We sell automation parts online to small machine builders. They keep asking for a short double-acting air cylinder with end-of-stroke switches, for clamping, pushing and lifting small work. I expect 20,000 a year. Make it a mid-priced product: buyers compare prices, but one return eats the profit on several good sales. What comes back is mostly cylinders that leak, that were run too hard, or whose switches nobody could set. So each switch needs a light, has to move along the body, and must be replaceable without opening the air side.

The stroke is 25 mm, never less and at most 1 mm more. It handles 8 kg along the rod at 5 bar; customers fit their own guides for side loads. With 0.4 kg it should reach 500 mm/s. Heavier work can go slower, set by throttles on their valve. Air is dry and oil-free, up to 10 bar, with a 15 bar proof test, and machines run from -10 to 60 °C. Retracted, it has to fit in 70 mm of length and a 48 mm square, switches included but not their cables. Keep it under 220 g, as it often rides on a moving arm. It bolts to existing plates with two M5 socket screws, from either end, 36 mm apart and centred on the rod. Hoses use M5 fittings with studs up to 4 mm long, and tooling is held by an M5 screw in the rod's end. The switches are two-wire, for 24 V DC inputs drawing 5 to 40 mA, drop 3 V at most, meet IP67 and reach terminals 0.4 m away.

A small precision machining shop will make it. They stock only common metal grades and assemble by hand at one bench, and any new tooling has to pay for itself within the first year.

---

**Force and energy first**

The 8 kg load weighs 78 N. I want twice that at 5 bar, so that half the push is left for friction and acceleration. 157 N at 0.5 MPa needs 314 mm², which is a 20 mm bore. A 16 mm bore gives 101 N and leaves only 22 N over the weight. The rod is 10 mm, so the pull is 0.5 × 236 = 118 N, and lifting 8 kg on the return stroke takes two thirds of it. An 8 mm rod would pull harder, but with 7 mm spanner flats it would leave 0.8 mm of metal beside the M5 thread's 5.4 mm mouth. The 10 mm rod with 8 mm flats leaves 1.3 mm.

Speed is settled at the stops. Rod and piston weigh about 0.04 kg, so 0.44 kg at 0.5 m/s brings 0.055 J. I take that as the limit for every stroke. It allows 8 kg to arrive at √(2 × 0.055 / 8.04), or 116 mm/s rounded down.

**One closed bore, one way in**

The body could be a tube with a cap at each end. That would fit the length, but the second cap adds a gasket, a fastening and another place to leak. I bore the body blind instead and close only the front, with a collar behind a 22 mm retaining ring. The body is 56.5 mm long and the retracted rod stands out 4.5 mm, so the total is 61 mm.

The switches decide the section. If they sat on a full face of the 36 mm body, their screw heads would reach 18 + 12.4 mm from the axis. The section would be 48.4 mm, over the 48. So I cut one corner away, from the middle of one face to the middle of the next. That makes a flat 12.7 mm from the axis, with a T-slot rail along its middle. The section is now about 42.4 mm each way, and the sensing elements lie 16.4 mm from the axis instead of 21.3, closer to the piston's magnet.

The mounting holes take the two corners beside the rail's. Their counterbores are 9 mm wide and 7 mm deep at both ends, so screws go in from either side. The ports go on a full face, where there is 8 mm of wall for a 4.5 mm full thread; the wall at the cut corner is too thin for a 4 mm stud.

The body is 6063-T6. Its volume of about 44 cm³ makes 119 g; in steel it would be over 340 g and miss the mass limit alone. At 20,000 a year an extrusion die should pay, because it gives the rail and both lands without milling. The shop saws, bores, drills, taps, hones and hard anodises. The airways are drilled before boring, so that the boring tool removes the burr that would cut the piston seal on its way in. A 20.2 mm run-out at the floor gives the hone somewhere to end.

**Stopping without breaking the floor**

The rear floor is 3 mm thick at its edge. The blow at a stop is F + √(F² + 2Ek), where F is the air force, E the energy and k the stop's stiffness. A urethane bumper at its coldest is about 7.7 kN/mm by estimate, so at 10 bar the blow is 314 + √(314² + 2 × 55 × 7,700) = 1.3 kN. The floor's edge then sees 6 × 1,300 / 4π × (1 - 7.5²/10.1²) / 3² = 31 MPa, against about 65 MPa that this alloy bears for many cycles. Endurance isn't shown yet: the sharp inside corner and the hard coat lower that limit, so the corner needs a radius and the body a fatigue test. A stop ten times as stiff, as metal on metal could be, gives 3.2 kN and 77 MPa. So there is a bumper at each end.

Both bumpers are the same moulding, 17 × 13 × 2 mm, snapped onto a grooved hub on the collar and on the piston. They stand 0.8 mm above the hubs. Each airway opens into the 1.5 mm gap around a bumper, and three slots across the bumper's face let air behind the whole piston when it starts from rest.

Outward, the blow passes through collar and ring into the groove. The ring fills about 312° of it, so the groove's flank carries 1,300 / (35.3 × 0.87) = 42 MPa.

**Rod, piston and guide**

The piston is turned from 6061-T6, 14.4 mm long, with grooves for a magnet ring and a two-way seal. It runs with 0.1 mm of play. The rod is 304 stainless, which needs no plating. I rivet its 6 mm spigot into the piston over sealant; a screw would need locking and a deeper head. The rivet head bears on 27 mm², or 48 MPa at 1.3 kN.

A bearing alloy would suit the collar, but the shop keeps only common grades. I use 6061-T6 with a hard coat and let the rod run directly on it with 0.04 mm of play. A bush would add a part and take room from the rod seal.

**Switches a customer can set**

Each switch is a glass reed contact with an LED, in series with the controller's input. A Zener diode across the LED and its resistor carries the rest of the current. The magnet's middle stands 16.3 mm from the front face with the rod out and 41.6 mm with it in; the reeds are set at 16.4 and 41.5 mm. I estimate 34 ampere-turns at the reed, or 27 when hot with a weak magnet, against a pull-in of 15 to 20. That has to be tested.

One slot serves both switches. The second is turned end for end and hangs on the other side of the rail, so the cases can pass each other until their washers meet. One M3 screw and a square nut squeeze the rail's lips against the case's tab. At 0.7 N m the screw pulls about 0.7 / (0.2 × 0.003) = 1.2 kN, some 40 MPa on the tab. That is high for plastic over years, so the tab is glass-filled PBT and a spring washer keeps some pull on the screw if the plastic settles. Its lasting grip at 60 °C has to be tested; if it slips, the tab needs a metal sleeve.

The case is filled with epoxy, which seals the board and anchors the lead. Case, clear window and grommet are small mouldings, 40,000 of each a year. The lead is 0.5 m long.

**Assembly and service**

The piston is riveted to the rod, then takes magnet, seal and bumper. This group slides in through the 22 mm seat, which keeps the seal clear of the ring groove, and over a 30° lead-in. The collar follows with its seals and bumper, over the rod's tapered tip, and the ring closes it. The nuts slide into the rail and the switches are screwed on. At the bench each cylinder is leak-tested and each switch is moved until it lights, then tightened, so it ships already set. A customer replaces a switch with a screwdriver.

**Check against the brief**

- Stroke 25 to 26 mm: 25.3 mm at first touch. Bumper squeeze adds up to an estimated 0.4 mm at 10 bar and 60 °C; to be tested. Tolerances may take 0.3 mm either way; their sum has to be worked out.
- 8 kg at 5 bar: met by calculation, 157 N out and 118 N in before friction, at up to 116 mm/s.
- 500 mm/s with 0.4 kg: to be tested. The 1.5 mm airway would pass air at 314 × 500 / 1.77 = 89 m/s.
- 15 bar proof: by calculation the wall at the cut corner sees about 1.5 × 10.1 / 2.6 = 6 MPa and the floor's edge 0.75 × 1.5 × (10.1 / 3)² = 13 MPa, under the alloy's yield of about 170. Sealing is to be tested.
- -10 to 60 °C and dry air: to be tested, above all the bumpers' stiffness and the greased seals' wear.
- Length 70 mm: met, 61 mm. Section 48 mm: met, 42.4 mm.
- Mass 220 g: about 190 g by volume; to be weighed.
- Mounting screws, port and rod threads: met, with 5.5 mm holes 36 mm apart, 4.5 mm of M5 in the ports and 7 mm in the rod.
- Switch current, 3 V drop and IP67: designed for 2.4 V at most; all to be tested.
- Cable reach 0.4 m: met, 500 mm less about 40 in case and bend.
- Setting and replacement: met, one screw frees the case to slide 36 mm or lift off. Light: to be tested with the circuit.
- Price and tooling payback: not costed; to be worked out before release for the die and four moulds.

Some weak spots stay open. Only 0.8 mm of metal, and 0.6 mm at the chamfered mouth, stands between a counterbore and the outer face, which trial bodies must prove machinable. The rail's ends are open, so a loosened switch can slide off; the slot needs end stops. The lead leaves square to the case and needs a 21 mm bend above it. The rod turns freely, so the customer's guide must also stop rotation; do your customers' guides do that? And there is no air cushion: a customer who opens the throttles with a heavy load exceeds the 0.055 J. It needs a cushion or, if you agree, a limit marked on the body.

design.py (build123d, millimetres) builds the pieces and their assembly, and ends with product, the parts list, where each made piece names the folder of its shop programs. Its other words: bodies: what moves as one, the first standing still; joins: how the copies of a body hold; joints: a tree, each at 0 in the pose drawn; holds_by: the pair that keeps a setting, or hand, or load; flexible: thin and springy; stops: copies that meet at the end of a range; cables: drawn only; order: each copy with the way it comes from, and how far; show: about six seconds of the product at work; set: formed after fitting; comes_out: pulls right out; yearly: how many are made in a year; spec: the ratings, loads, sizes and flows of such a product; drives: what moves each axis; tools: tool points with their payload.

FILE: design.py
"""Compact double-acting air cylinder, 20 mm bore and 25 mm stroke, with two reed switches on a rail.

Round pieces and the body are built along their own z, which points from the rod end to the closed end.
Switch pieces are built on the land (z = 0), with x from the tab end to the nose.
"""

import math

from build123d import *


# Main sizes
BORE_D = 20
STROKE = 25  # +1 / 0
TRAVEL = STROKE + 0.3  # between the stops, so that the tolerances leave the full stroke
ROD_D = 10
ROD_OUT = 4.5
BODY_LENGTH = 56.5
EDGE = 0.3  # lead-ins and broken edges
HARD_COAT = 0.025  # on body and collar; half of it grows outward, so running bores are cut this much larger

# Body profile
SQUARE = 36
CORNER_D = 47
CORNER_R = 1
RAIL_ANGLE = 45
LAND = SQUARE / 2 * math.cos(math.radians(RAIL_ANGLE))  # the lands run from the middle of one face to the middle of the next
RAIL_W, RAIL_H, RAIL_R = 8, 5.8, 0.2
LIP_T = 1.1
MOUTH_W = 3.4
CHAMBER_W, CHAMBER_H = 5.8, 2.8  # takes a JIS B 1163 M3 square nut

# Body machining
BOLT_PITCH = 36
BOLT_HOLE_D = 5.5  # for ISO 4762 M5
COUNTERBORE_D, COUNTERBORE_EDGE = 9, 0.2
COUNTERBORE_DEPTH = 7  # at both ends
SEAT_D = 22
SEAT_DEPTH = 5.7
SEAL_LEAD_IN, SEAL_LEAD_ANGLE = 0.55, 30
SEAL_LEAD_LENGTH = SEAL_LEAD_IN / math.tan(math.radians(SEAL_LEAD_ANGLE))
RING_GROOVE_AT = 1.5
RING_GROOVE_D, RING_GROOVE_W = 23, 1.1  # DIN 472 for a 22 mm bore
FLOOR_AT = 52
FLOOR_RELIEF_D, FLOOR_RELIEF_DEPTH = 9, 0.4  # clears the rivet head
RUN_OUT_D, RUN_OUT_W = 20.2, 2  # for the hone, behind the piston's last land
RECESS_D, RECESS_DEPTH, RECESS_R = 20, 1.5, 0.5  # in the rear face
PIP_D, PIP_H = 6, 0.5
PORTS_AT = (10.5, BODY_LENGTH - 5.5)
AIRWAY_D = 1.5
M5, M5_PITCH, M5_TAP_DRILL, M5_MOUTH_D = 5, 0.8, 4.2, 5.4
PORT_THREAD_DEPTH = 4.5  # full thread of an ISO 16030 M5 air port, for studs up to 4 long
PORT_TAP_DEPTH = PORT_THREAD_DEPTH + 1.5  # with the lead of a form E bottoming tap
PORT_DEPTH = PORT_TAP_DEPTH + 1.5 * M5_PITCH
PORT_TAP_OVERSIZE = 2 * HARD_COAT  # on the pitch diameter, so that the ports are 6H over the coat

# Retaining ring, DIN 472 22 x 1
RING_T = 1
RING_BACK_W, RING_END_W = 2.5, 1.6
LUG_H, LUG_HOLE_D, LUG_ANGLE = 4.2, 2, 24

# Bumpers, and the hubs of collar and piston that they snap onto
BUMPER_D, BUMPER_BORE, BUMPER_T = 17, 13, 2  # urethane, 95 Shore A
BUMPER_PROUD = 0.8  # over its hub, so that metal never strikes metal
TONGUE_T = 0.6  # lies in the hub's groove
SLOTS, SLOT_W, SLOT_DEPTH = 3, 1.5, 0.5  # let air across the bumper's face at the stop
HUB_D, HUB_GROOVE_D, HUB_GROOVE_W = 12.8, 12, 0.7
HUB_H = BUMPER_T - BUMPER_PROUD

# Collar
COLLAR_AT = RING_GROOVE_AT + RING_T  # air presses the ring against the groove's front flank
FRONT_STOP_AT = 11.5  # the face of the collar's bumper
COLLAR_LENGTH = FRONT_STOP_AT - BUMPER_PROUD - COLLAR_AT
COLLAR_FLOAT = 0.2  # pushed down to its step, the collar leaves the ring room to spring in
FLANGE_T = SEAT_DEPTH - COLLAR_FLOAT - COLLAR_AT
COLLAR_PLAY, FLANGE_PLAY = 0.08, 0.12
BOSS_D, BOSS_H, BOSS_R = 13, 2, 0.5
GASKET_BORE, GASKET_CORD = 18, 1
GASKET_GROOVE_AT, GASKET_GROOVE_D, GASKET_GROOVE_W = 4.6, 18.4, 1.4
ROD_GROOVE_AT, ROD_GROOVE_D, ROD_GROOVE_W = 1.6, 14, 3.2  # for a 10 x 14 lip ring
ROD_SEAL_W, ROD_SEAL_HEEL, ROD_SEAL_LIP = 2.8, 1.4, 0.6
ROD_SEAL_SQUEEZE = 0.25  # each lip

# Piston
PISTON_AT = FRONT_STOP_AT + TRAVEL
PISTON_LENGTH = FLOOR_AT - BUMPER_PROUD - PISTON_AT
PISTON_PLAY = 0.1
PAD_D, PAD_H = 18, 0.5  # meets the collar's bumper
MAGNET_GROOVE_AT, MAGNET_GROOVE_D, MAGNET_GROOVE_W = 2, 13, 5.6
MAGNET_BORE, MAGNET_D, MAGNET_W = 12.8, 19.3, 5.5  # free sizes: the slit ring hugs the groove's root
MAGNET_SPREAD = MAGNET_GROOVE_D - MAGNET_BORE
SEAL_GROOVE_AT, SEAL_GROOVE_D, SEAL_GROOVE_W = 9, 14, 2.6  # for a 20 x 14 two-way seal
PISTON_SEAL_W, PISTON_SEAL_CROWN = 2.25, 1.2
PISTON_SEAL_SQUEEZE = 0.45
SOCKET_DEPTH = 9
SPIGOT_D, SPIGOT_PLAY = 6, 0.02
RIVET_D = 8.4  # 90 degree countersink
RIVET_H = (RIVET_D - SPIGOT_D) / 2

# Rod
ROD_PLAY = 0.04
ROD_LENGTH = ROD_OUT + PISTON_AT + PISTON_LENGTH
ROD_SHOULDER = ROD_OUT + PISTON_AT + SOCKET_DEPTH
TIP_D, TIP_LENGTH = 7.2, 2.4
FLATS, FLATS_LENGTH, FLATS_ANGLE = 8, 4, 22  # for an 8 mm spanner
RAMP_LENGTH = (ROD_D - FLATS) / 2 / math.tan(math.radians(SEAL_LEAD_ANGLE))  # lifts the rod seal's lip off each flat
ROD_THREAD_DEPTH = 7  # full thread, M5 x 0.8
ROD_TAP_DEPTH = ROD_THREAD_DEPTH + 3 * M5_PITCH  # with the lead of a form C tap
ROD_DRILL_DEPTH = ROD_TAP_DEPTH + 2 * M5_PITCH
DRILL_POINT = 140

# Switch case
FRONT_SWITCH_AT, REAR_SWITCH_AT = 3.1, 54.8  # tab ends, from the front face
CASE_LENGTH, CASE_W, CASE_H, CASE_R = 23, 6.7, 10, 0.3
CASE_PLAY = 0.15  # beside the rail
CASE_LIFT = 0.25  # over the land, so that the tab always seats on the rail first
CASE_Y = -(RAIL_W / 2 + CASE_PLAY + CASE_W / 2)
CASE_WALL, CASE_ROOF = 0.85, 1
ROOM_LENGTH, ROOM_W, ROOM_H = CASE_LENGTH - 2 * CASE_WALL, CASE_W - 2 * CASE_WALL, CASE_H - CASE_ROOF
DRAFT, KEY_DRAFT = 0.5, 5
ROOT_R = 0.25  # inside corners
TAB_W, TAB_T, TAB_R = 7.6, 3.4, 1
TAB_TOP, SCREW_X = RAIL_H + TAB_T, TAB_W / 2
TAB_HOLE_D = 3.4  # for M3
KEY_LENGTH, KEY_W, KEY_H, KEY_PITCH = 1.4, 3.1, 0.7, 5.6  # run in the rail's mouth
LEAD_X = 4
WINDOW_X, WINDOW_D = 16, 3.3
BEZEL_FOOT_D, BEZEL_TOP_D, BEZEL_MOUTH_D, BEZEL_H = 4.8, 4.6, 3.7, 0.8
LEDGE_X, LEDGE_W, LEDGE_OUT = 8.2, 0.8, 0.7  # the board's seats, two here and two in the tab end's corners
CLOCK_RIB_D = 1  # lets the board in one way only

# Window and grommet
LENS_D, WINDOW_DOME = 2.5, 0.5
SKIRT_D, LAMP_ROOM_D, LAMP_ROOM_H = 4.4, 2.2, 3  # keeps the resin off the LED
WINDOW_PLAY = 0.2
GROMMET_FOOT_D, GROMMET_TOP_D, GROMMET_H, GROMMET_R = 6.4, 5.7, 1.8, 0.6
GROMMET_FOOT_H, GROMMET_FOOT_R = 0.5, 0.3
GROMMET_HOLE_D = 4.7
GROMMET_NECK_D, GROMMET_BORE = 4.9, 3.3  # free sizes: the roof and the lead squeeze the neck by a fifth
BARB_D, BARB_W, BARB_H = 5.7, 4.8, 1.2

# Switch circuit
BOARD_TOP, BOARD_T, BOARD_PLAY = 5, 0.8, 0.2
BOARD_LENGTH, BOARD_W = ROOM_LENGTH - 2 * BOARD_PLAY, ROOM_W - 2 * BOARD_PLAY
FILL_X, VENT_X, FILL_D = 2, 12.7, 1.6  # the resin's slot and the air's hole, at the two ends of the room over the board
BOARD_CORNER = 1.8  # the room beyond the window fills by one cut corner and vents by the other
CORE_D, CORE_PITCH, CORE_HOLE_D = 1.1, 1.8, 0.8
REED_X, REED_Z = 13.3, 1.9  # over the magnet at each end of the stroke
REED_D, REED_LENGTH, REED_PITCH = 2, 10, 13
REED_WIRE_D, REED_BEND_R, REED_TAIL, REED_HOLE_D = 0.5, 0.6, 0.5, 0.7
PARTS_X, PARTS_ROOM = 10.2, (3, 3.6, 1.2)
POTTING_SINK = 0.1

# Leads
LEAD_D = 3.4
LEAD_LENGTH, STRIPPED = 500, 15
SHEATH_END = 6.2  # anchored in the resin
COIL_R, COIL_INNER_R, COIL_STEPS = 31, 22.5, 30  # the lead is rated for bends of 21
CORES = ((1, "brown", 25), (-1, "blue", 45))  # side, colour and splay at the stripped end

# Switch fasteners
M3, M3_PITCH = 3, 0.5
SCREW_LENGTH = 8
HEAD_D, HEAD_H, HEAD_RIM, HEAD_CROWN_D = 5.5, 2, 0.5, 3.2  # JIS B 1111 pan head
CROSS_D, CROSS_W, CROSS_DEPTH = 3, 0.7, 1.5
WASHER_D, WASHER_BORE, WASHER_T = 8, 3.2, 0.5
LOCK_D, LOCK_BORE, LOCK_T, LOCK_GAP = 5.5, 3.1, 0.7, 0.4
NUT_W, NUT_T = 5.5, 2.4  # JIS B 1163 M3: a nut of full height, the thickest that the chamber takes


def half_section(*points):
    """A closed outline of (diameter, z) points, to revolve about z."""
    with BuildSketch(Plane.XZ) as sketch:
        Polygon(*[(d / 2, z) for d, z in points], align=None)
    return sketch.sketch


def round_edges(shape, z, *diameters):
    """The circles of these diameters at height z."""
    return shape.edges().filter_by(GeomType.CIRCLE).filter_by(
        lambda edge: abs(edge.arc_center.Z - z) < 1e-4 and any(abs(2 * edge.radius - d) < 1e-4 for d in diameters))


def drill_point(d):
    return d / 2 / math.tan(math.radians(DRILL_POINT / 2))


def body_profile():
    """The extrusion: a square with three trimmed corners, and the T-slot rail where the fourth is cut away."""
    on_base = (Align.CENTER, Align.MIN)
    with BuildSketch() as profile:
        Rectangle(SQUARE, SQUARE, rotation=RAIL_ANGLE)
        Circle(CORNER_D / 2, mode=Mode.INTERSECT)
        with Locations((0, LAND)):
            Rectangle(CORNER_D, SQUARE, align=on_base, mode=Mode.SUBTRACT)
        fillet(profile.vertices().filter_by(lambda v: abs(v.Y) > CORNER_R), CORNER_R)
        with Locations((0, LAND)):
            Rectangle(RAIL_W, RAIL_H, align=on_base)
        with Locations((0, LAND + RAIL_H - LIP_T - CHAMBER_H)):
            Rectangle(CHAMBER_W, CHAMBER_H, align=on_base, mode=Mode.SUBTRACT)
            Rectangle(MOUTH_W, RAIL_H, align=on_base, mode=Mode.SUBTRACT)
        fillet(profile.vertices().filter_by(lambda v: v.Y > 0 and abs(v.X) < RAIL_W), RAIL_R)
    return profile.sketch.rotate(Axis.Z, RAIL_ANGLE)


def bolt_holes():
    return PolarLocations(BOLT_PITCH / 2, 2, start_angle=RAIL_ANGLE)


def make_body():
    with BuildPart() as body:
        extrude(body_profile(), BODY_LENGTH, dir=(0, 0, 1))
        # Blind bore with ring groove, collar seat, a lead-in for the seals and a run-out at the floor
        groove_end = RING_GROOVE_AT + RING_GROOVE_W
        revolve(half_section(
            (0, 0), (SEAT_D + 2 * EDGE, 0), (SEAT_D, EDGE),
            (SEAT_D, RING_GROOVE_AT), (RING_GROOVE_D, RING_GROOVE_AT), (RING_GROOVE_D, groove_end), (SEAT_D, groove_end),
            (SEAT_D, SEAT_DEPTH), (BORE_D + 2 * SEAL_LEAD_IN, SEAT_DEPTH), (BORE_D, SEAT_DEPTH + SEAL_LEAD_LENGTH),
            (BORE_D, FLOOR_AT - RUN_OUT_W), (RUN_OUT_D, FLOOR_AT - RUN_OUT_W), (RUN_OUT_D, FLOOR_AT), (FLOOR_RELIEF_D, FLOOR_AT),
            (FLOOR_RELIEF_D, FLOOR_AT + FLOOR_RELIEF_DEPTH), (0, FLOOR_AT + FLOOR_RELIEF_DEPTH)), Axis.Z, mode=Mode.SUBTRACT)
        # Rear recess with its pip
        recess_floor = BODY_LENGTH - RECESS_DEPTH
        with BuildSketch(Plane.XY.offset(recess_floor)):
            Circle(RECESS_D / 2)
            Circle(PIP_D / 2, mode=Mode.SUBTRACT)
        extrude(amount=RECESS_DEPTH, mode=Mode.SUBTRACT)
        fillet(round_edges(body, recess_floor, RECESS_D, PIP_D), RECESS_R)
        with Locations((0, 0, BODY_LENGTH)):
            Hole((RECESS_D + PIP_D) / 4, RECESS_DEPTH - PIP_H)  # takes the pip down to its height
        chamfer(round_edges(body, BODY_LENGTH, RECESS_D), EDGE)
        # Mounting holes, counterbored from both ends
        with bolt_holes():
            Hole(BOLT_HOLE_D / 2)
        with BuildSketch(Plane.XY, Plane.XY.offset(BODY_LENGTH - COUNTERBORE_DEPTH)):
            with bolt_holes():
                Circle(COUNTERBORE_D / 2)
        extrude(amount=COUNTERBORE_DEPTH, mode=Mode.SUBTRACT)
        for end in (0, BODY_LENGTH):
            chamfer(round_edges(body, end, COUNTERBORE_D), COUNTERBORE_EDGE)
        # Ports and their airways
        with Locations(*[Plane((SQUARE / 2, 0, at), z_dir=(1, 0, 0)) for at in PORTS_AT]):
            CounterSinkHole(M5 / 2, M5_MOUTH_D / 2, PORT_TAP_DEPTH, counter_sink_angle=90)
            Hole(M5_TAP_DRILL / 2, PORT_DEPTH)
            Hole(AIRWAY_D / 2, SQUARE / 2)
    return body.part


def hub_outline(seat):
    """(diameter, z) points of a bumper's hub, from its seat through the groove to the lead-in on its lip."""
    lip, end = seat + HUB_GROOVE_W, seat + HUB_H
    return (HUB_GROOVE_D, seat), (HUB_GROOVE_D, lip), (HUB_D, lip), (HUB_D, end - EDGE), (HUB_D - 2 * EDGE, end)


def make_collar():
    """Rod guide and front stop. Its origin is on the face that the retaining ring holds."""
    flange, spigot = SEAT_D - FLANGE_PLAY, BORE_D - COLLAR_PLAY
    seat = COLLAR_LENGTH - HUB_H
    with BuildPart() as collar:
        revolve(half_section(
            (ROD_D, EDGE - BOSS_H), (ROD_D + 2 * EDGE, -BOSS_H), (BOSS_D - 2 * EDGE, -BOSS_H), (BOSS_D, EDGE - BOSS_H), (BOSS_D, 0),
            (flange - 2 * EDGE, 0), (flange, EDGE), (flange, FLANGE_T), (spigot, FLANGE_T),
            (spigot, seat - EDGE), (spigot - 2 * EDGE, seat), *hub_outline(seat),
            (ROD_D + 2 * EDGE, COLLAR_LENGTH), (ROD_D, COLLAR_LENGTH - EDGE)), Axis.Z)
        fillet(round_edges(collar, 0, BOSS_D), BOSS_R)
        with BuildSketch(Plane.XY.offset(GASKET_GROOVE_AT)):
            Circle(SEAT_D / 2)
            Circle(GASKET_GROOVE_D / 2, mode=Mode.SUBTRACT)
        extrude(amount=GASKET_GROOVE_W, mode=Mode.SUBTRACT)
        with BuildSketch(Plane.XY.offset(ROD_GROOVE_AT)):
            Circle(ROD_GROOVE_D / 2)
        extrude(amount=ROD_GROOVE_W, mode=Mode.SUBTRACT)
    return collar.part


def make_piston():
    """Its origin is on the front stop pad."""
    land, seat = BORE_D - PISTON_PLAY, PISTON_LENGTH - HUB_H
    with BuildPart() as piston:
        revolve(half_section(
            (0, 0), (PAD_D, 0), (PAD_D, PAD_H), (land - 2 * EDGE, PAD_H), (land, PAD_H + EDGE),
            (land, seat - EDGE), (land - 2 * EDGE, seat), *hub_outline(seat), (0, PISTON_LENGTH)), Axis.Z)
        # Rod socket, spigot hole and rivet countersink
        revolve(half_section(
            (0, 0), (ROD_D + 2 * EDGE, 0), (ROD_D, EDGE), (ROD_D, SOCKET_DEPTH),
            (SPIGOT_D + 2 * EDGE, SOCKET_DEPTH), (SPIGOT_D, SOCKET_DEPTH + EDGE),
            (SPIGOT_D, PISTON_LENGTH - RIVET_H), (RIVET_D, PISTON_LENGTH), (0, PISTON_LENGTH)), Axis.Z, mode=Mode.SUBTRACT)
        for at, root_d, width in ((MAGNET_GROOVE_AT, MAGNET_GROOVE_D, MAGNET_GROOVE_W), (SEAL_GROOVE_AT, SEAL_GROOVE_D, SEAL_GROOVE_W)):
            with BuildSketch(Plane.XY.offset(at)):
                Circle(BORE_D / 2)
                Circle(root_d / 2, mode=Mode.SUBTRACT)
            extrude(amount=width, mode=Mode.SUBTRACT)
    return piston.part


def make_bumper():
    """Its origin is on its seat. The slotted face takes the blow."""
    with BuildPart() as bumper:
        revolve(half_section(
            (HUB_GROOVE_D + 2 * EDGE, 0), (BUMPER_D, 0), (BUMPER_D, BUMPER_T), (BUMPER_BORE, BUMPER_T),
            (BUMPER_BORE, TONGUE_T), (HUB_GROOVE_D, TONGUE_T), (HUB_GROOVE_D, EDGE)), Axis.Z)
        with BuildSketch(Plane.XY.offset(BUMPER_T)):
            with PolarLocations(BUMPER_D / 2, SLOTS):
                Rectangle(BUMPER_D / 2, SLOT_W)
        extrude(amount=-SLOT_DEPTH, mode=Mode.SUBTRACT)
    return bumper.part


def make_rod(riveted=True):
    """Its origin is on the tip. Before riveting, the spigot is longer by the metal of the head."""
    shank, spigot = ROD_D - ROD_PLAY, SPIGOT_D - SPIGOT_PLAY
    if riveted:
        tail = [(spigot, ROD_LENGTH - RIVET_H), (RIVET_D, ROD_LENGTH), (0, ROD_LENGTH)]
    else:
        end = ROD_LENGTH + rivet_stock()
        tail = [(spigot, end - EDGE), (spigot - 2 * EDGE, end), (0, end)]
    with BuildPart() as rod:
        revolve(half_section(
            (0, 0), (TIP_D, 0), (shank, TIP_LENGTH), (shank, ROD_SHOULDER - EDGE), (shank - 2 * EDGE, ROD_SHOULDER),
            (spigot, ROD_SHOULDER), *tail), Axis.Z)
        # Female thread
        revolve(half_section(
            (0, 0), (M5_MOUTH_D, 0), (M5, (M5_MOUTH_D - M5) / 2), (M5, ROD_TAP_DEPTH), (M5_TAP_DRILL, ROD_TAP_DEPTH),
            (M5_TAP_DRILL, ROD_DRILL_DEPTH), (0, ROD_DRILL_DEPTH + drill_point(M5_TAP_DRILL))), Axis.Z, mode=Mode.SUBTRACT)
        # Spanner flats, each running out in a ramp
        with BuildSketch(Plane.YZ):
            Polygon((FLATS / 2, 0), (ROD_D / 2, 0), (ROD_D / 2, FLATS_LENGTH + RAMP_LENGTH), (FLATS / 2, FLATS_LENGTH), align=None)
            mirror(about=Plane.YZ)
        extrude(amount=ROD_D / 2, both=True, mode=Mode.SUBTRACT)
    return rod.part


def rivet_stock():
    """The length of spigot that fills the countersink, rounded up to a tenth."""
    ratio = RIVET_D / SPIGOT_D
    return math.ceil(10 * RIVET_H * ((1 + ratio + ratio**2) / 3 - 1)) / 10


def make_magnet_ring():
    """Rubber magnet with one slit, as it lies in its groove. The reeds close with either pole forward."""
    with BuildPart() as magnet:
        with BuildSketch():
            Circle((MAGNET_D + MAGNET_SPREAD) / 2)
            Circle(MAGNET_GROOVE_D / 2, mode=Mode.SUBTRACT)
            Rectangle(MAGNET_D, math.pi * MAGNET_SPREAD, align=(Align.MIN, Align.CENTER), mode=Mode.SUBTRACT)
        extrude(amount=MAGNET_W / 2, both=True)
    return magnet.part


def make_piston_seal():
    """Two-way seal with a narrow round crown, drawn before the bore squeezes it."""
    root, crest = SEAL_GROOVE_D / 2, BORE_D / 2 + PISTON_SEAL_SQUEEZE
    waist, half, crown = (root + crest) / 2, PISTON_SEAL_W / 2, PISTON_SEAL_CROWN / 2
    with BuildPart() as seal:
        with BuildSketch(Plane.XZ):
            with BuildLine():
                flanks = Polyline((BORE_D / 2, crown), (waist, half), (root, half), (root, -half), (waist, -half), (BORE_D / 2, -crown))
                ThreePointArc(flanks @ 1, (crest, 0), flanks @ 0)
            make_face()
        revolve(axis=Axis.Z)
    return seal.part


def make_rod_seal():
    """Lip ring, open toward the pressure, drawn before rod and groove close its lips."""
    inner, outer = ROD_D - 2 * ROD_SEAL_SQUEEZE, ROD_GROOVE_D + 2 * ROD_SEAL_SQUEEZE
    middle = (inner + outer) / 2
    with BuildPart() as seal:
        revolve(half_section(
            (ROD_D + EDGE, 0), (ROD_GROOVE_D, 0), (ROD_GROOVE_D, ROD_SEAL_HEEL), (outer, ROD_SEAL_W), (outer - 2 * ROD_SEAL_LIP, ROD_SEAL_W),
            (middle + EDGE, ROD_SEAL_HEEL), (middle - EDGE, ROD_SEAL_HEEL),
            (inner + 2 * ROD_SEAL_LIP, ROD_SEAL_W), (inner, ROD_SEAL_W), (ROD_D, ROD_SEAL_HEEL)), Axis.Z)
    return seal.part


def make_gasket():
    with BuildPart() as gasket:
        Torus((GASKET_BORE + GASKET_CORD) / 2, GASKET_CORD / 2)
    return gasket.part


def make_retaining_ring():
    """As it lies in its groove, open toward +x."""
    outer = RING_GROOVE_D / 2
    gap = outer * math.tan(math.radians(LUG_ANGLE))
    lug_r = (LUG_H - (RING_GROOVE_D - SEAT_D) / 2) / 2
    with BuildPart() as ring:
        with BuildSketch():
            Circle(outer)
            with Locations(((RING_BACK_W - RING_END_W) / 2, 0)):
                Circle(outer - (RING_BACK_W + RING_END_W) / 2, mode=Mode.SUBTRACT)
            Polygon((0, 0), (outer, -gap), (outer, gap), align=None, mode=Mode.SUBTRACT)
            with PolarLocations(SEAT_D / 2 - lug_r, 2, -LUG_ANGLE, 2 * LUG_ANGLE, endpoint=True):
                Circle(lug_r)
                Circle(LUG_HOLE_D / 2, mode=Mode.SUBTRACT)
        extrude(amount=RING_T)
    return ring.part


def case_room():
    """The hollow of the switch case, open toward the cylinder."""
    with BuildPart() as room:
        with BuildSketch():
            with Locations((CASE_LENGTH / 2, CASE_Y)):
                RectangleRounded(ROOM_LENGTH, ROOM_W, CASE_R)
        extrude(amount=ROOM_H, taper=DRAFT)
        fillet(room.edges().group_by(Axis.Z)[-1], ROOT_R)
        # Lead-in for the board
        with BuildSketch(Plane.XY.offset(CASE_LIFT)):
            with Locations((CASE_LENGTH / 2, CASE_Y)):
                RectangleRounded(ROOM_LENGTH + 2 * EDGE, ROOM_W + 2 * EDGE, CASE_R + EDGE)
        extrude(amount=2 * EDGE, taper=30)
        # Ledges on both sides of the lead, whose pull holds the board flat on them, and the clocking rib
        with BuildSketch(Plane.XY.offset(ROOM_H)):
            with Locations((LEDGE_X, CASE_Y)), GridLocations(0, ROOM_W, 1, 2):
                Rectangle(LEDGE_W, 2 * LEDGE_OUT)
            with Locations((CASE_WALL, CASE_Y)), GridLocations(0, ROOM_W, 1, 2):
                Rectangle(2 * LEDGE_W, 2 * LEDGE_OUT)
        extrude(amount=BOARD_TOP - ROOM_H, taper=DRAFT, mode=Mode.SUBTRACT)
        with BuildSketch(Plane.XY.offset(ROOM_H)):
            with Locations((CASE_WALL, CASE_Y)):
                Circle(CLOCK_RIB_D / 2)
        extrude(amount=BOARD_TOP - 2 * BOARD_T - ROOM_H, taper=DRAFT, mode=Mode.SUBTRACT)
    return room.part


def make_switch_case():
    """Its origin is on the land's plane, under the middle of the slot. The mould parts at the tab's underside."""
    parting = Plane.XY.offset(RAIL_H)
    room = case_room()
    with BuildPart() as case:
        with BuildSketch(parting) as outline:
            with Locations((CASE_LENGTH / 2, CASE_Y)):
                RectangleRounded(CASE_LENGTH, CASE_W, CASE_R)
        extrude(amount=CASE_H - RAIL_H, taper=DRAFT)
        extrude(outline.sketch, amount=CASE_LIFT - RAIL_H, taper=DRAFT)
        fillet(case.edges().group_by(Axis.Z)[-1], CASE_R / 2)
        # Tab over the slot, and its two keys
        with BuildSketch(parting) as tab:
            add(outline.sketch_local)
            with Locations((0, TAB_W / 2)):
                RectangleRounded(TAB_W, TAB_W / 2 - CASE_Y, TAB_R, align=(Align.MIN, Align.MAX))
            fillet(tab.vertices().sort_by_distance((TAB_W, -RAIL_W / 2, 0))[0], 2 * ROOT_R)
        extrude(amount=TAB_T, taper=DRAFT)
        with BuildSketch(parting):
            with Locations((SCREW_X, 0)), GridLocations(KEY_PITCH, 0, 2, 1):
                Rectangle(KEY_LENGTH, KEY_W)
        extrude(amount=-KEY_H, taper=KEY_DRAFT)
        with Locations((SCREW_X, 0, TAB_TOP)):
            CounterSinkHole(TAB_HOLE_D / 2, TAB_HOLE_D / 2 + EDGE, counter_sink_angle=90)
        # Rim round the window
        with Locations((WINDOW_X, CASE_Y, CASE_H + BEZEL_H / 2)):
            Cone(BEZEL_FOOT_D / 2, BEZEL_TOP_D / 2, BEZEL_H)
        add(room, mode=Mode.SUBTRACT)
        for x, d in ((WINDOW_X, WINDOW_D), (LEAD_X, GROMMET_HOLE_D)):
            with Locations((x, CASE_Y, CASE_H)):
                Hole(d / 2, CASE_ROOF + ROOT_R)
        chamfer(round_edges(case, CASE_H + BEZEL_H, WINDOW_D), (BEZEL_MOUTH_D - WINDOW_D) / 2)
    return case.part


def make_window():
    """Domed light guide. Its skirt stands on the board, round the LED, and the roof holds its shoulder."""
    shoulder, rim = ROOM_H - BOARD_TOP, CASE_H + BEZEL_H - BOARD_TOP - WINDOW_DOME / 2
    stem, lean = (WINDOW_D - WINDOW_PLAY) / 2, math.tan(math.radians(2 * DRAFT))
    with BuildPart() as window:
        with BuildSketch(Plane.XZ):
            with BuildLine():
                sides = Polyline(
                    (0, rim + WINDOW_DOME), (0, LAMP_ROOM_H), (LAMP_ROOM_D / 2 - lean * LAMP_ROOM_H, LAMP_ROOM_H), (LAMP_ROOM_D / 2, 0),
                    (SKIRT_D / 2, 0), (SKIRT_D / 2 - lean * shoulder, shoulder), (stem, shoulder), (stem, rim), (LENS_D / 2, rim))
                TangentArc(sides @ 0, sides @ 1, tangent=(1, 0))
            make_face()
        revolve(axis=Axis.Z)
    return window.part


def make_grommet():
    """Its origin is on the case's top. The barb is flattened to pass between the case's walls."""
    foot = -CASE_ROOF - BARB_H
    with BuildPart() as grommet:
        revolve(half_section(
            (0, foot), (GROMMET_NECK_D - EDGE, foot), (BARB_D, -CASE_ROOF - BARB_H / 2), (BARB_D, -CASE_ROOF), (GROMMET_NECK_D, -CASE_ROOF),
            (GROMMET_NECK_D, 0), (GROMMET_FOOT_D, 0), (GROMMET_FOOT_D, GROMMET_FOOT_H), (GROMMET_TOP_D, GROMMET_FOOT_H),
            (GROMMET_TOP_D, GROMMET_H), (0, GROMMET_H)), Axis.Z)
        fillet(grommet.edges().group_by(Axis.Z)[-1], GROMMET_R)
        fillet(round_edges(grommet, GROMMET_FOOT_H, GROMMET_TOP_D), GROMMET_FOOT_R)
        with BuildSketch(Plane.XY.offset(foot)):
            with GridLocations(0, BARB_W + BARB_D, 1, 2):
                Rectangle(BARB_D, BARB_D)
        extrude(amount=BARB_H, mode=Mode.SUBTRACT)
        Hole(GROMMET_BORE / 2)
    return grommet.part


def board_outline():
    with BuildSketch() as outline:
        with Locations((CASE_LENGTH / 2, 0)):
            Rectangle(BOARD_LENGTH, BOARD_W)
        chamfer(outline.vertices().group_by(Axis.X)[-1], BOARD_CORNER)
        # The fill slot also takes the clocking rib
        SlotCenterToCenter(2 * FILL_X, FILL_D, mode=Mode.SUBTRACT)
        with Locations((VENT_X, 0)):
            Circle(FILL_D / 2, mode=Mode.SUBTRACT)
    return outline.sketch


def make_switch_board():
    """Its origin is under the case's tab end, on the case's middle line."""
    with BuildPart() as board:
        extrude(board_outline(), BOARD_T)
        with Locations((LEAD_X, 0)), GridLocations(0, CORE_PITCH, 1, 2):
            Hole(CORE_HOLE_D / 2)
        with Locations((REED_X, 0)), GridLocations(REED_PITCH, 0, 2, 1):
            Hole(REED_HOLE_D / 2)
    return board.part


def make_reed_capsule():
    """Glass capsule along x, with both legs bent up into the board."""
    leg, top = REED_PITCH / 2, BOARD_TOP + REED_TAIL - REED_Z
    with BuildPart() as reed:
        Cylinder(REED_D / 2, REED_LENGTH, rotation=(0, 90, 0))
        fillet(reed.edges().filter_by(GeomType.CIRCLE), REED_D / 3)
        with BuildLine(Plane.XZ):
            FilletPolyline((-leg, top), (-leg, 0), (leg, 0), (leg, top), radius=REED_BEND_R)
        with BuildSketch(Plane((-leg, 0, top))):
            Circle(REED_WIRE_D / 2)
        sweep()
    return reed.part


def make_potting():
    """The resin: all of the case's hollow that the parts and the lead leave free."""
    room, board, reed, grommet = case_room(), make_switch_board(), make_reed_capsule(), make_grommet()
    on_board = Plane((0, CASE_Y, BOARD_TOP))
    with BuildPart() as potting:
        add(room)
        split(bisect_by=Plane.XY.offset(CASE_LIFT + POTTING_SINK))
        for part in (BOARD_PLACE * board, REED_PLACE * reed, GROMMET_PLACE * grommet):
            add(part, mode=Mode.SUBTRACT)
        with BuildSketch(on_board):
            with Locations((WINDOW_X, 0)):
                Circle(SKIRT_D / 2)
            with Locations((LEAD_X, 0)), GridLocations(0, CORE_PITCH, 1, 2):
                Circle(CORE_D / 2)
        extrude(amount=ROOM_H - BOARD_TOP, mode=Mode.SUBTRACT)
        with Locations((LEAD_X, CASE_Y, ROOM_H)):
            Hole(LEAD_D / 2, ROOM_H - SHEATH_END)
        with BuildSketch(on_board):
            with Locations((PARTS_X, 0)):
                Rectangle(*PARTS_ROOM[:2])
        extrude(amount=PARTS_ROOM[2], mode=Mode.SUBTRACT)
        # Solder, not resin, fills the board's holes
        extrude(BOARD_PLACE * board_outline(), BOARD_T, mode=Mode.SUBTRACT)
    return potting.part


def make_screw():
    with BuildPart() as screw:
        with BuildSketch(Plane.XZ):
            with BuildLine():
                sides = Polyline(
                    (HEAD_CROWN_D / 2, HEAD_H), (0, HEAD_H), (0, -SCREW_LENGTH), (M3 / 2 - EDGE, -SCREW_LENGTH),
                    (M3 / 2, EDGE - SCREW_LENGTH), (M3 / 2, 0), (HEAD_D / 2, 0), (HEAD_D / 2, HEAD_RIM))
                TangentArc(sides @ 1, sides @ 0, tangent=(0, 1))
            make_face()
        revolve(axis=Axis.Z)
        # Cross recess
        with BuildSketch(Plane.XZ, Plane.YZ):
            Polygon((-CROSS_W / 2, HEAD_H - CROSS_DEPTH), (CROSS_W / 2, HEAD_H - CROSS_DEPTH), (CROSS_D / 2, HEAD_H), (-CROSS_D / 2, HEAD_H), align=None)
        extrude(amount=CROSS_W / 2, both=True, mode=Mode.SUBTRACT)
        with Locations((0, 0, HEAD_H - CROSS_DEPTH / 2)):
            Cone(CROSS_W / 3, CROSS_D / 3, CROSS_DEPTH, mode=Mode.SUBTRACT)
    return screw.part


def make_washer():
    with BuildPart() as washer:
        with BuildSketch():
            Circle(WASHER_D / 2)
            Circle(WASHER_BORE / 2, mode=Mode.SUBTRACT)
        extrude(amount=WASHER_T)
    return washer.part


def make_spring_washer():
    """Split ring, pressed flat."""
    with BuildPart() as washer:
        with BuildSketch():
            Circle(LOCK_D / 2)
            Circle(LOCK_BORE / 2, mode=Mode.SUBTRACT)
            Rectangle(LOCK_D, LOCK_GAP, align=(Align.MIN, Align.CENTER), mode=Mode.SUBTRACT)
        extrude(amount=LOCK_T)
    return washer.part


def make_square_nut():
    with BuildPart() as nut:
        with BuildSketch():
            Rectangle(NUT_W, NUT_W)
            Circle(M3 / 2, mode=Mode.SUBTRACT)
        extrude(amount=NUT_T)
    return nut.part


AXIS_Z = SQUARE / 2
BORE = Plane((0, 0, AXIS_Z), x_dir=(0, 1, 0), z_dir=(1, 0, 0)).location
RAIL = Pos(0, 0, AXIS_Z) * Rot(RAIL_ANGLE, 0, 0) * Pos(0, 0, LAND)
SWITCHES = {"front switch": RAIL * Pos(FRONT_SWITCH_AT, 0, 0), "rear switch": RAIL * Pos(REAR_SWITCH_AT, 0, 0) * Rot(0, 0, 180)}
BOARD_PLACE = Pos(0, CASE_Y, BOARD_TOP - BOARD_T)
REED_PLACE = Pos(REED_X, CASE_Y, REED_Z)
GROMMET_PLACE = Pos(LEAD_X, CASE_Y, CASE_H)


def in_bore(depth, turn=0):
    return BORE * Pos(0, 0, depth) * Rot(0, 0, turn)


def in_switches(place, piece):
    return [switch * place * piece for switch in SWITCHES.values()]

if __name__ == "__main__":
    assembly = Compound(children=[
        in_bore(0) * make_body(),  # Body-1
        in_bore(COLLAR_AT) * make_collar(),  # Collar-1
        in_bore(COLLAR_AT + ROD_GROOVE_AT) * make_rod_seal(),  # Rod seal-1
        in_bore(COLLAR_AT + GASKET_GROOVE_AT + GASKET_GROOVE_W / 2) * make_gasket(),  # Collar gasket-1
        in_bore(RING_GROOVE_AT, 90 + RAIL_ANGLE) * make_retaining_ring(),  # Retaining ring-1
        in_bore(-ROD_OUT, FLATS_ANGLE) * make_rod(),  # Piston rod-1
        in_bore(PISTON_AT) * make_piston(),  # Piston-1
        in_bore(PISTON_AT + MAGNET_GROOVE_AT + MAGNET_GROOVE_W / 2) * make_magnet_ring(),  # Magnet ring-1
        in_bore(PISTON_AT + SEAL_GROOVE_AT + SEAL_GROOVE_W / 2) * make_piston_seal(),  # Piston seal-1
        in_bore(FRONT_STOP_AT - BUMPER_T) * make_bumper(),  # Bumper-1
        in_bore(FLOOR_AT - BUMPER_T) * make_bumper(),  # Bumper-2
        *in_switches(Pos(), make_switch_case()),  # Switch case
        *in_switches(Pos(WINDOW_X, CASE_Y, BOARD_TOP), make_window()),  # Window
        *in_switches(GROMMET_PLACE, make_grommet()),  # Grommet
        *in_switches(BOARD_PLACE, make_switch_board()),  # Switch board
        *in_switches(REED_PLACE, make_reed_capsule()),  # Reed capsule
        *in_switches(Pos(), make_potting()),  # Potting
        *in_switches(Pos(SCREW_X, 0, RAIL_H - LIP_T - NUT_T), make_square_nut()),  # Square nut
        *in_switches(Pos(SCREW_X, 0, TAB_TOP), make_washer()),  # Washer
        *in_switches(Pos(SCREW_X, 0, TAB_TOP + WASHER_T), make_spring_washer()),  # Spring washer
        *in_switches(Pos(SCREW_X, 0, TAB_TOP + WASHER_T + LOCK_T), make_screw()),  # Screw
    ])

UP = [0, -math.sin(math.radians(RAIL_ANGLE)), math.cos(math.radians(RAIL_ANGLE))]  # square to the lands
DOWN = [-v for v in UP]
OUT, IN = [-1, 0, 0], [1, 0, 0]  # along the bore

LEAD_ARCHES = {
    "front switch": [
        (7.1, -27.9, 37.6), (7.2, -31.3, 46.2), (6.1, -34.6, 54.8), (2.3, -38, 62.5), (-4.5, -42.2, 67.1), (-12.4, -46.8, 67.7),
        (-19.2, -52.2, 64.6), (-23.4, -58.1, 58.8), (-25.7, -63.2, 51.5), (-27, -67.4, 43.3), (-28, -75, 26), (-29, -85, 10), (-29, -106, LEAD_D / 2)],
    "rear switch": [
        (39.9, -26.4, 49), (37.9, -28.2, 49.6), (23.7, -40.1, 48.3), (15, -51.5, 44.6), (7.8, -66.8, 30.5), (3.8, -84.9, 9.4), (2, -106, LEAD_D / 2)],
}
COIL_SIDES = {"front switch": -1, "rear switch": 1}


def on_switch(name, x, y, z):
    return list((SWITCHES[name] * Pos(x, y, z)).position)


def lead_way(name):
    """Points and headings of the sheath, from inside the grommet to its free end."""
    arch = [Vector(*on_switch(name, LEAD_X, CASE_Y, z)) for z in (SHEATH_END, CASE_H)] + [Vector(p) for p in LEAD_ARCHES[name]]
    pulls = [(b - a) / (b - a).length ** 2 for a, b in zip(arch[1:], arch[2:])]
    headings = [Vector(*UP)] * 2 + [(a + b).normalized() for a, b in zip(pulls, pulls[1:])] + [Vector(0, -1, 0)]
    way = list(zip(arch, headings))
    side, radius, angle = COIL_SIDES[name], COIL_R, 0
    centre = arch[-1] + Vector(side * COIL_R, 0, 0)
    left = LEAD_LENGTH - STRIPPED - sum((b - a).length for a, b in zip(arch, arch[1:]))
    turn = left / COIL_STEPS / (COIL_R + COIL_INNER_R) * 2
    inward = (COIL_R - COIL_INNER_R) / COIL_STEPS
    for _ in range(COIL_STEPS):
        radius, angle = radius - inward, angle + turn
        course = angle + math.atan2(inward, radius * turn)
        way.append((centre - Vector(side * math.cos(angle), math.sin(angle), 0) * radius, Vector(side * math.sin(course), -math.cos(course), 0)))
    return way


def lead(name):
    """The grey sheath, with its brown and blue cores on their pads at one end and stripped for the controller's terminals at the other."""
    def cable(d, colour, way):
        return {"d": d, "finish": f"{colour} plastic", "through": [[name, list(point), list(heading)] for point, heading in way]}

    way = lead_way(name)
    end, heading = way[-1]
    cables = [cable(LEAD_D, "#b0b1ae", way)]
    for side, colour, splay in CORES:
        offset, fanned = side * CORE_PITCH / 2, heading.rotate(Axis.Z, COIL_SIDES[name] * splay)
        start = end + heading.rotate(Axis.Z, -90 * COIL_SIDES[name]) * offset
        cables.append(cable(CORE_D, colour, [(on_switch(name, LEAD_X, CASE_Y + offset, z), UP) for z in (BOARD_TOP, SHEATH_END)]))
        cables.append(cable(CORE_D, colour, [(start, heading), (start + fanned * STRIPPED, fanned)]))
    return cables


def switch_copies(n):
    return [f"{piece}-{n}" for piece in (
        "Switch case", "Window", "Grommet", "Switch board", "Reed capsule", "Potting", "Square nut", "Washer", "Spring washer", "Screw")]


def switch_joins(n):
    return [
        [f"Grommet-{n}", f"Switch case-{n}", "snap"],
        [f"Reed capsule-{n}", f"Switch board-{n}", "solder"],
        [f"Window-{n}", f"Switch case-{n}", "glue"],  # a bead under its shoulder shuts the case for pouring
        [f"Switch board-{n}", f"Window-{n}", "glue"],  # a bead on the skirt's foot keeps the resin out of the lamp room
        [f"Switch board-{n}", f"Switch case-{n}", "glue"],  # a dot on each seat holds the board until the resin has cured
        [f"Potting-{n}", f"Switch case-{n}", "glue"],
        [f"Potting-{n}", f"Switch board-{n}", "glue"],
        [f"Potting-{n}", f"Window-{n}", "glue"],
    ]


def switch_steps(n, rail_end):
    return [
        {"group": f"circuit {n}", "steps": [
            {"put": [f"Switch board-{n}"]},
            {"put": [f"Reed capsule-{n}"], "from": DOWN, "travel": 8}]},
        {"group": f"switch {n}", "steps": [
            {"put": [f"Switch case-{n}"]},
            {"put": [f"Grommet-{n}"], "from": UP, "travel": 8},
            {"put": [f"Window-{n}"], "from": DOWN, "travel": 15},
            # Here the lead is threaded through the grommet and soldered to the board, then drawn back until that lies on its four seats
            {"put": [f"@circuit {n}"], "from": DOWN, "travel": 15},
            # Open side up: a 1.2 mm needle feeds degassed resin through the slot until it rises in the vent, then fills the nose and tops up
            {"put": [f"Potting-{n}"], "in_place": "poured"}]},
        # The screw comes with both washers captive on it
        {"group": f"screw set {n}", "steps": [
            {"put": [f"Screw-{n}"]},
            {"put": [f"Spring washer-{n}"], "from": DOWN, "travel": 12},
            {"put": [f"Washer-{n}"], "from": DOWN, "travel": 12}]},
        {"put": [f"Square nut-{n}"], "from": rail_end, "travel": 15},
        {"put": [f"@switch {n}"], "from": UP, "travel": 20},
        {"put": [f"@screw set {n}"], "from": UP, "travel": 15},
    ]


PROOF_BAR, TOP_BAR, RATED_BAR = 15, 10, 5
PUSH_PER_BAR = math.pi * BORE_D**2 / 4 / 10  # newtons

# Duty. This type has no air cushion, so full load and top speed never come together: the machine's exhaust throttles
# are set to keep the energy at the stops within STOP_JOULES.
PAYLOAD_KG, MOVING_KG = 8, 0.04  # half of the rated push; piston and rod
TOP_SPEED, STOP_JOULES = 500, 0.055
FULL_LOAD_SPEED = math.floor(1000 * math.sqrt(2 * STOP_JOULES / (PAYLOAD_KG + MOVING_KG)))  # 116 mm/s
TOP_SPEED_KG = round(2 * STOP_JOULES / (TOP_SPEED / 1000) ** 2 - MOVING_KG, 2)  # 0.4 kg
TOP_PUSH = TOP_BAR * PUSH_PER_BAR
STOP_STIFFNESS = 7700  # N/mm: a bumper at its coldest and stiffest, estimated
STOP_BLOW = round(TOP_PUSH + math.sqrt(TOP_PUSH**2 + 2 * 1000 * STOP_JOULES * STOP_STIFFNESS), -2)  # at every stroke end
STOP_OVERLOAD = 3100  # newtons: a single crash, which the stops bear without yielding

SWITCH_GAP = REAR_SWITCH_AT - FRONT_SWITCH_AT - 2 * SCREW_X - WASHER_D  # the cases pass each other until the washers meet
PULL_OFF = SCREW_X + NUT_W / 2  # the tab's overhang at which its nut leaves the slot, whose ends are open and have no stop

product = {
    "name": "Compact air cylinder 20 x 25 with two reed switches",
    "yearly": 20000,
    "pieces": {
        "Body": {"folder": "body", "material": "aluminium 6063-T6", "finish": "anodised aluminium"},
        "Collar": {"folder": "collar", "material": "aluminium 6061-T6", "finish": "anodised aluminium"},
        "Piston": {"folder": "piston", "material": "aluminium 6061-T6", "finish": "aluminium"},
        "Piston rod": {"folder": "rod", "material": "stainless steel 304", "finish": "stainless steel", "set": True},
        "Bumper": {"folder": "bumper", "material": "TPU", "finish": "#d8c690 plastic"},
        "Switch case": {"folder": "switch_case", "material": "PBT-GF30 V0", "finish": "black plastic"},
        "Window": {"folder": "window", "material": "PC", "finish": "clear"},
        "Grommet": {"folder": "grommet", "material": "TPE", "finish": "black rubber"},
        "Switch board": {"folder": "switch_board", "material": "FR4", "finish": "green plastic"},
        "Retaining ring": {"bought": "internal retaining ring (circlip) DIN 472 22 x 1", "material": "spring steel", "finish": "blackened steel", "grams": 1, "flexible": True},
        "Rod seal": {"bought": "pneumatic rod lip seal 10 x 14 x 2.8 NBR", "material": "rubber NBR", "finish": "black rubber", "grams": 0.2},
        "Piston seal": {"bought": "two-way pneumatic piston seal 20 x 14 x 2.25 NBR", "material": "rubber NBR", "finish": "black rubber", "grams": 0.4},
        "Collar gasket": {"bought": f"ORING {GASKET_BORE}x{GASKET_CORD}", "material": "rubber NBR", "finish": "black rubber"},
        "Magnet ring": {"bought": f"NBR-bonded ferrite cylinder magnet {MAGNET_D} x {MAGNET_BORE} x {MAGNET_W}, slit once, poled axially, remanence 0.24 T",
                        "material": "rubber NBR", "finish": "#4a423c plastic", "grams": 3.2},
        "Reed capsule": {"bought": "reed switch capsule 2 x 10, normally open, pull-in 15 to 20 AT, 200 V 0.5 A", "material": "glass", "finish": "clear", "grams": 0.1},
        "Potting": {"bought": "epoxy potting resin", "material": "epoxy", "finish": "black plastic", "grams": 0.9},
        "Square nut": {"bought": "square nut JIS B 1163 M3", "material": "steel", "finish": "zinc steel", "grams": 0.45,
                       "threads": [{"male": False, "d": M3, "pitch": M3_PITCH, "from": [0, 0, NUT_T], "to": [0, 0, 0]}]},
        "Washer": {"bought": "plain washer M3, 3.2 x 8 x 0.5", "material": "steel", "finish": "nickel", "grams": 0.17},
        "Spring washer": {"bought": "split lock washer 3.1 x 5.5 x 0.7", "material": "spring steel", "finish": "nickel", "grams": 0.09},
        "Screw": {"bought": "cross-recessed pan head screw JIS B 1111 M3 x 8", "material": "steel", "finish": "nickel", "grams": 0.7,
                  "threads": [{"male": True, "d": M3, "pitch": M3_PITCH, "from": [0, 0, 0], "to": [0, 0, -SCREW_LENGTH]}]},
    },
    "bodies": {
        "cylinder": ["Body-1", "Collar-1", "Rod seal-1", "Collar gasket-1", "Retaining ring-1", "Bumper-1"],
        "piston": ["Piston rod-1", "Piston-1", "Magnet ring-1", "Piston seal-1", "Bumper-2"],
        "front switch": switch_copies(1),
        "rear switch": switch_copies(2),
    },
    "joins": [
        ["Piston rod-1", "Piston-1", "stake"],  # riveted over anaerobic sealant, which closes the joint between the chambers
        ["Magnet ring-1", "Piston-1", "snap"],
        ["Retaining ring-1", "Body-1", "snap"],
        ["Bumper-1", "Collar-1", "snap"],
        ["Bumper-2", "Piston-1", "snap"],
        *switch_joins(1),
        *switch_joins(2),
    ],
    "joints": [
        # Air drives the slide. The turn is free and endless, and only the seals' friction holds it.
        {"name": "rod", "type": "turn-slide", "on": "cylinder", "moves": "piston", "at": [0, 0, AXIS_Z], "axis": OUT, "range": {"slide": [0, TRAVEL]}},
        {"name": "front setting", "type": "slide", "on": "cylinder", "moves": "front switch", "at": on_switch("front switch", SCREW_X, 0, RAIL_H),
         "axis": OUT, "range": [-SWITCH_GAP, FRONT_SWITCH_AT + PULL_OFF], "comes_out": True, "holds_by": ["Square nut-1", "Body-1"]},
        {"name": "rear setting", "type": "slide", "on": "cylinder", "moves": "rear switch", "at": on_switch("rear switch", SCREW_X, 0, RAIL_H),
         "axis": IN, "range": [-SWITCH_GAP, BODY_LENGTH - REAR_SWITCH_AT + PULL_OFF], "comes_out": True, "holds_by": ["Square nut-2", "Body-1"]},
    ],
    "stops": [
        {"joint": "rod.slide", "at": 0, "between": ["Bumper-2", "Body-1"]},
        {"joint": "rod.slide", "at": TRAVEL, "between": ["Piston-1", "Bumper-1"]},
        {"joint": "front setting", "at": -SWITCH_GAP, "between": ["Washer-1", "Washer-2"]},
        {"joint": "rear setting", "at": -SWITCH_GAP, "between": ["Washer-2", "Washer-1"]},
    ],
    "drives": [{"joint": "rod.slide", "by": ["Body-1", "Piston-1"], "rated": round(RATED_BAR * PUSH_PER_BAR), "peak": round(TOP_PUSH), "brake": False,
                "speed": TOP_SPEED, "payload_kg_at_speed": TOP_SPEED_KG}],
    # The load acts along the rod: an outside guide bears side loads.
    "tools": [{"on": "Piston rod-1", "at": [-ROD_OUT, 0, AXIS_Z], "payload_kg": PAYLOAD_KG, "speed_at_payload": FULL_LOAD_SPEED}],
    # Air: 0.05 to 1 MPa from the machine's 5/2 valve. The rear port drives the rod out, the front port draws it in.
    #   The machine's stop circuit dumps that air; the cylinder has no motor, brake or stop button of its own.
    # 24 V DC from the machine's controller, 5 to 40 mA a switch, set by the input that lies in series with it:
    #   front switch (rod out): +24 V, brown core, LED and Zener diode, reed, blue core, controller input 1
    #   rear switch (rod in): the same through its own lead, to controller input 2
    "cables": [cable for name in SWITCHES for cable in lead(name)],
    "order": [
        {"put": ["Body-1"]},
        {"group": "piston set", "steps": [
            {"put": ["Piston-1"]},
            {"put": ["Piston rod-1"], "from": OUT, "travel": 20},
            {"put": ["Magnet ring-1"], "from": IN, "travel": 18},  # opened at its slit on the seal's fitting cone, it springs shut in its groove
            {"put": ["Piston seal-1"], "from": IN, "travel": 12},  # greased and stretched over the rear land
            {"put": ["Bumper-2"], "from": IN, "travel": 6}]},
        {"put": ["@piston set"], "from": OUT, "travel": 60},
        {"group": "collar set", "steps": [
            {"put": ["Collar-1"]},
            {"put": ["Rod seal-1"], "from": IN, "travel": 12},  # greased and folded to pass the guide
            {"put": ["Collar gasket-1"], "from": IN, "travel": 10},
            {"put": ["Bumper-1"], "from": IN, "travel": 6}]},
        {"put": ["@collar set"], "from": OUT, "travel": 25},
        {"put": ["Retaining ring-1"], "from": OUT, "travel": 15},  # closed with pliers on its way in
        *switch_steps(1, OUT),
        *switch_steps(2, IN),
    ],
    "show": [
        {"move": {"rod.slide": TRAVEL}, "seconds": 0.7},
        {"light": True, "seconds": 0.4},
        {"light": False, "move": {"rod.slide": 0}, "seconds": 0.7},
        {"light": True, "seconds": 0.4},
        {"light": False, "move": {"rod.turn": 90, "front setting": -SWITCH_GAP / 4, "rear setting": -SWITCH_GAP / 4}, "seconds": 0.8},
        {"move": {"rod.turn": 0, "front setting": 0, "rear setting": 0}, "seconds": 0.8},
        *[step for end in (TRAVEL, 0, TRAVEL, 0) for step in (
            {"light": False, "move": {"rod.slide": end}, "seconds": 0.35},
            {"light": True, "seconds": 0.25})],
    ],
    "spec": {
        "grams": 190,
        "size": [ROD_OUT + BODY_LENGTH, None, None],
        "mates": [["Body-1", "M5"], ["Body-1", f"PCD {BOLT_PITCH}"], ["Piston rod-1", "M5"]],
        "volts": 24,
        "watts": 0.2,  # the most that both switches can take, 2.4 V at 40 mA each
        "ip": 67,  # the switches
        "stop_joules": STOP_JOULES,
        "stop_newtons": STOP_BLOW,
        "loads": [{"in": "Body-1", "bar": PROOF_BAR}, {"joint": "rod.slide", "newtons": STOP_OVERLOAD}],
        "flows": [
            # From each port to the far side of its chamber. The bore given is the ring gap's width; the airway is the throat
            {"of": "air", "bar": TOP_BAR, "in": [at, SQUARE / 2 - 1, AXIS_Z], "out": [chamber, -(BORE_D + BUMPER_D) / 4, AXIS_Z], "bore": (BORE_D - BUMPER_D) / 2}
            for at, chamber in zip(PORTS_AT, (FRONT_STOP_AT + TRAVEL / 2, FLOOR_AT - BUMPER_T / 2))],
    },
}
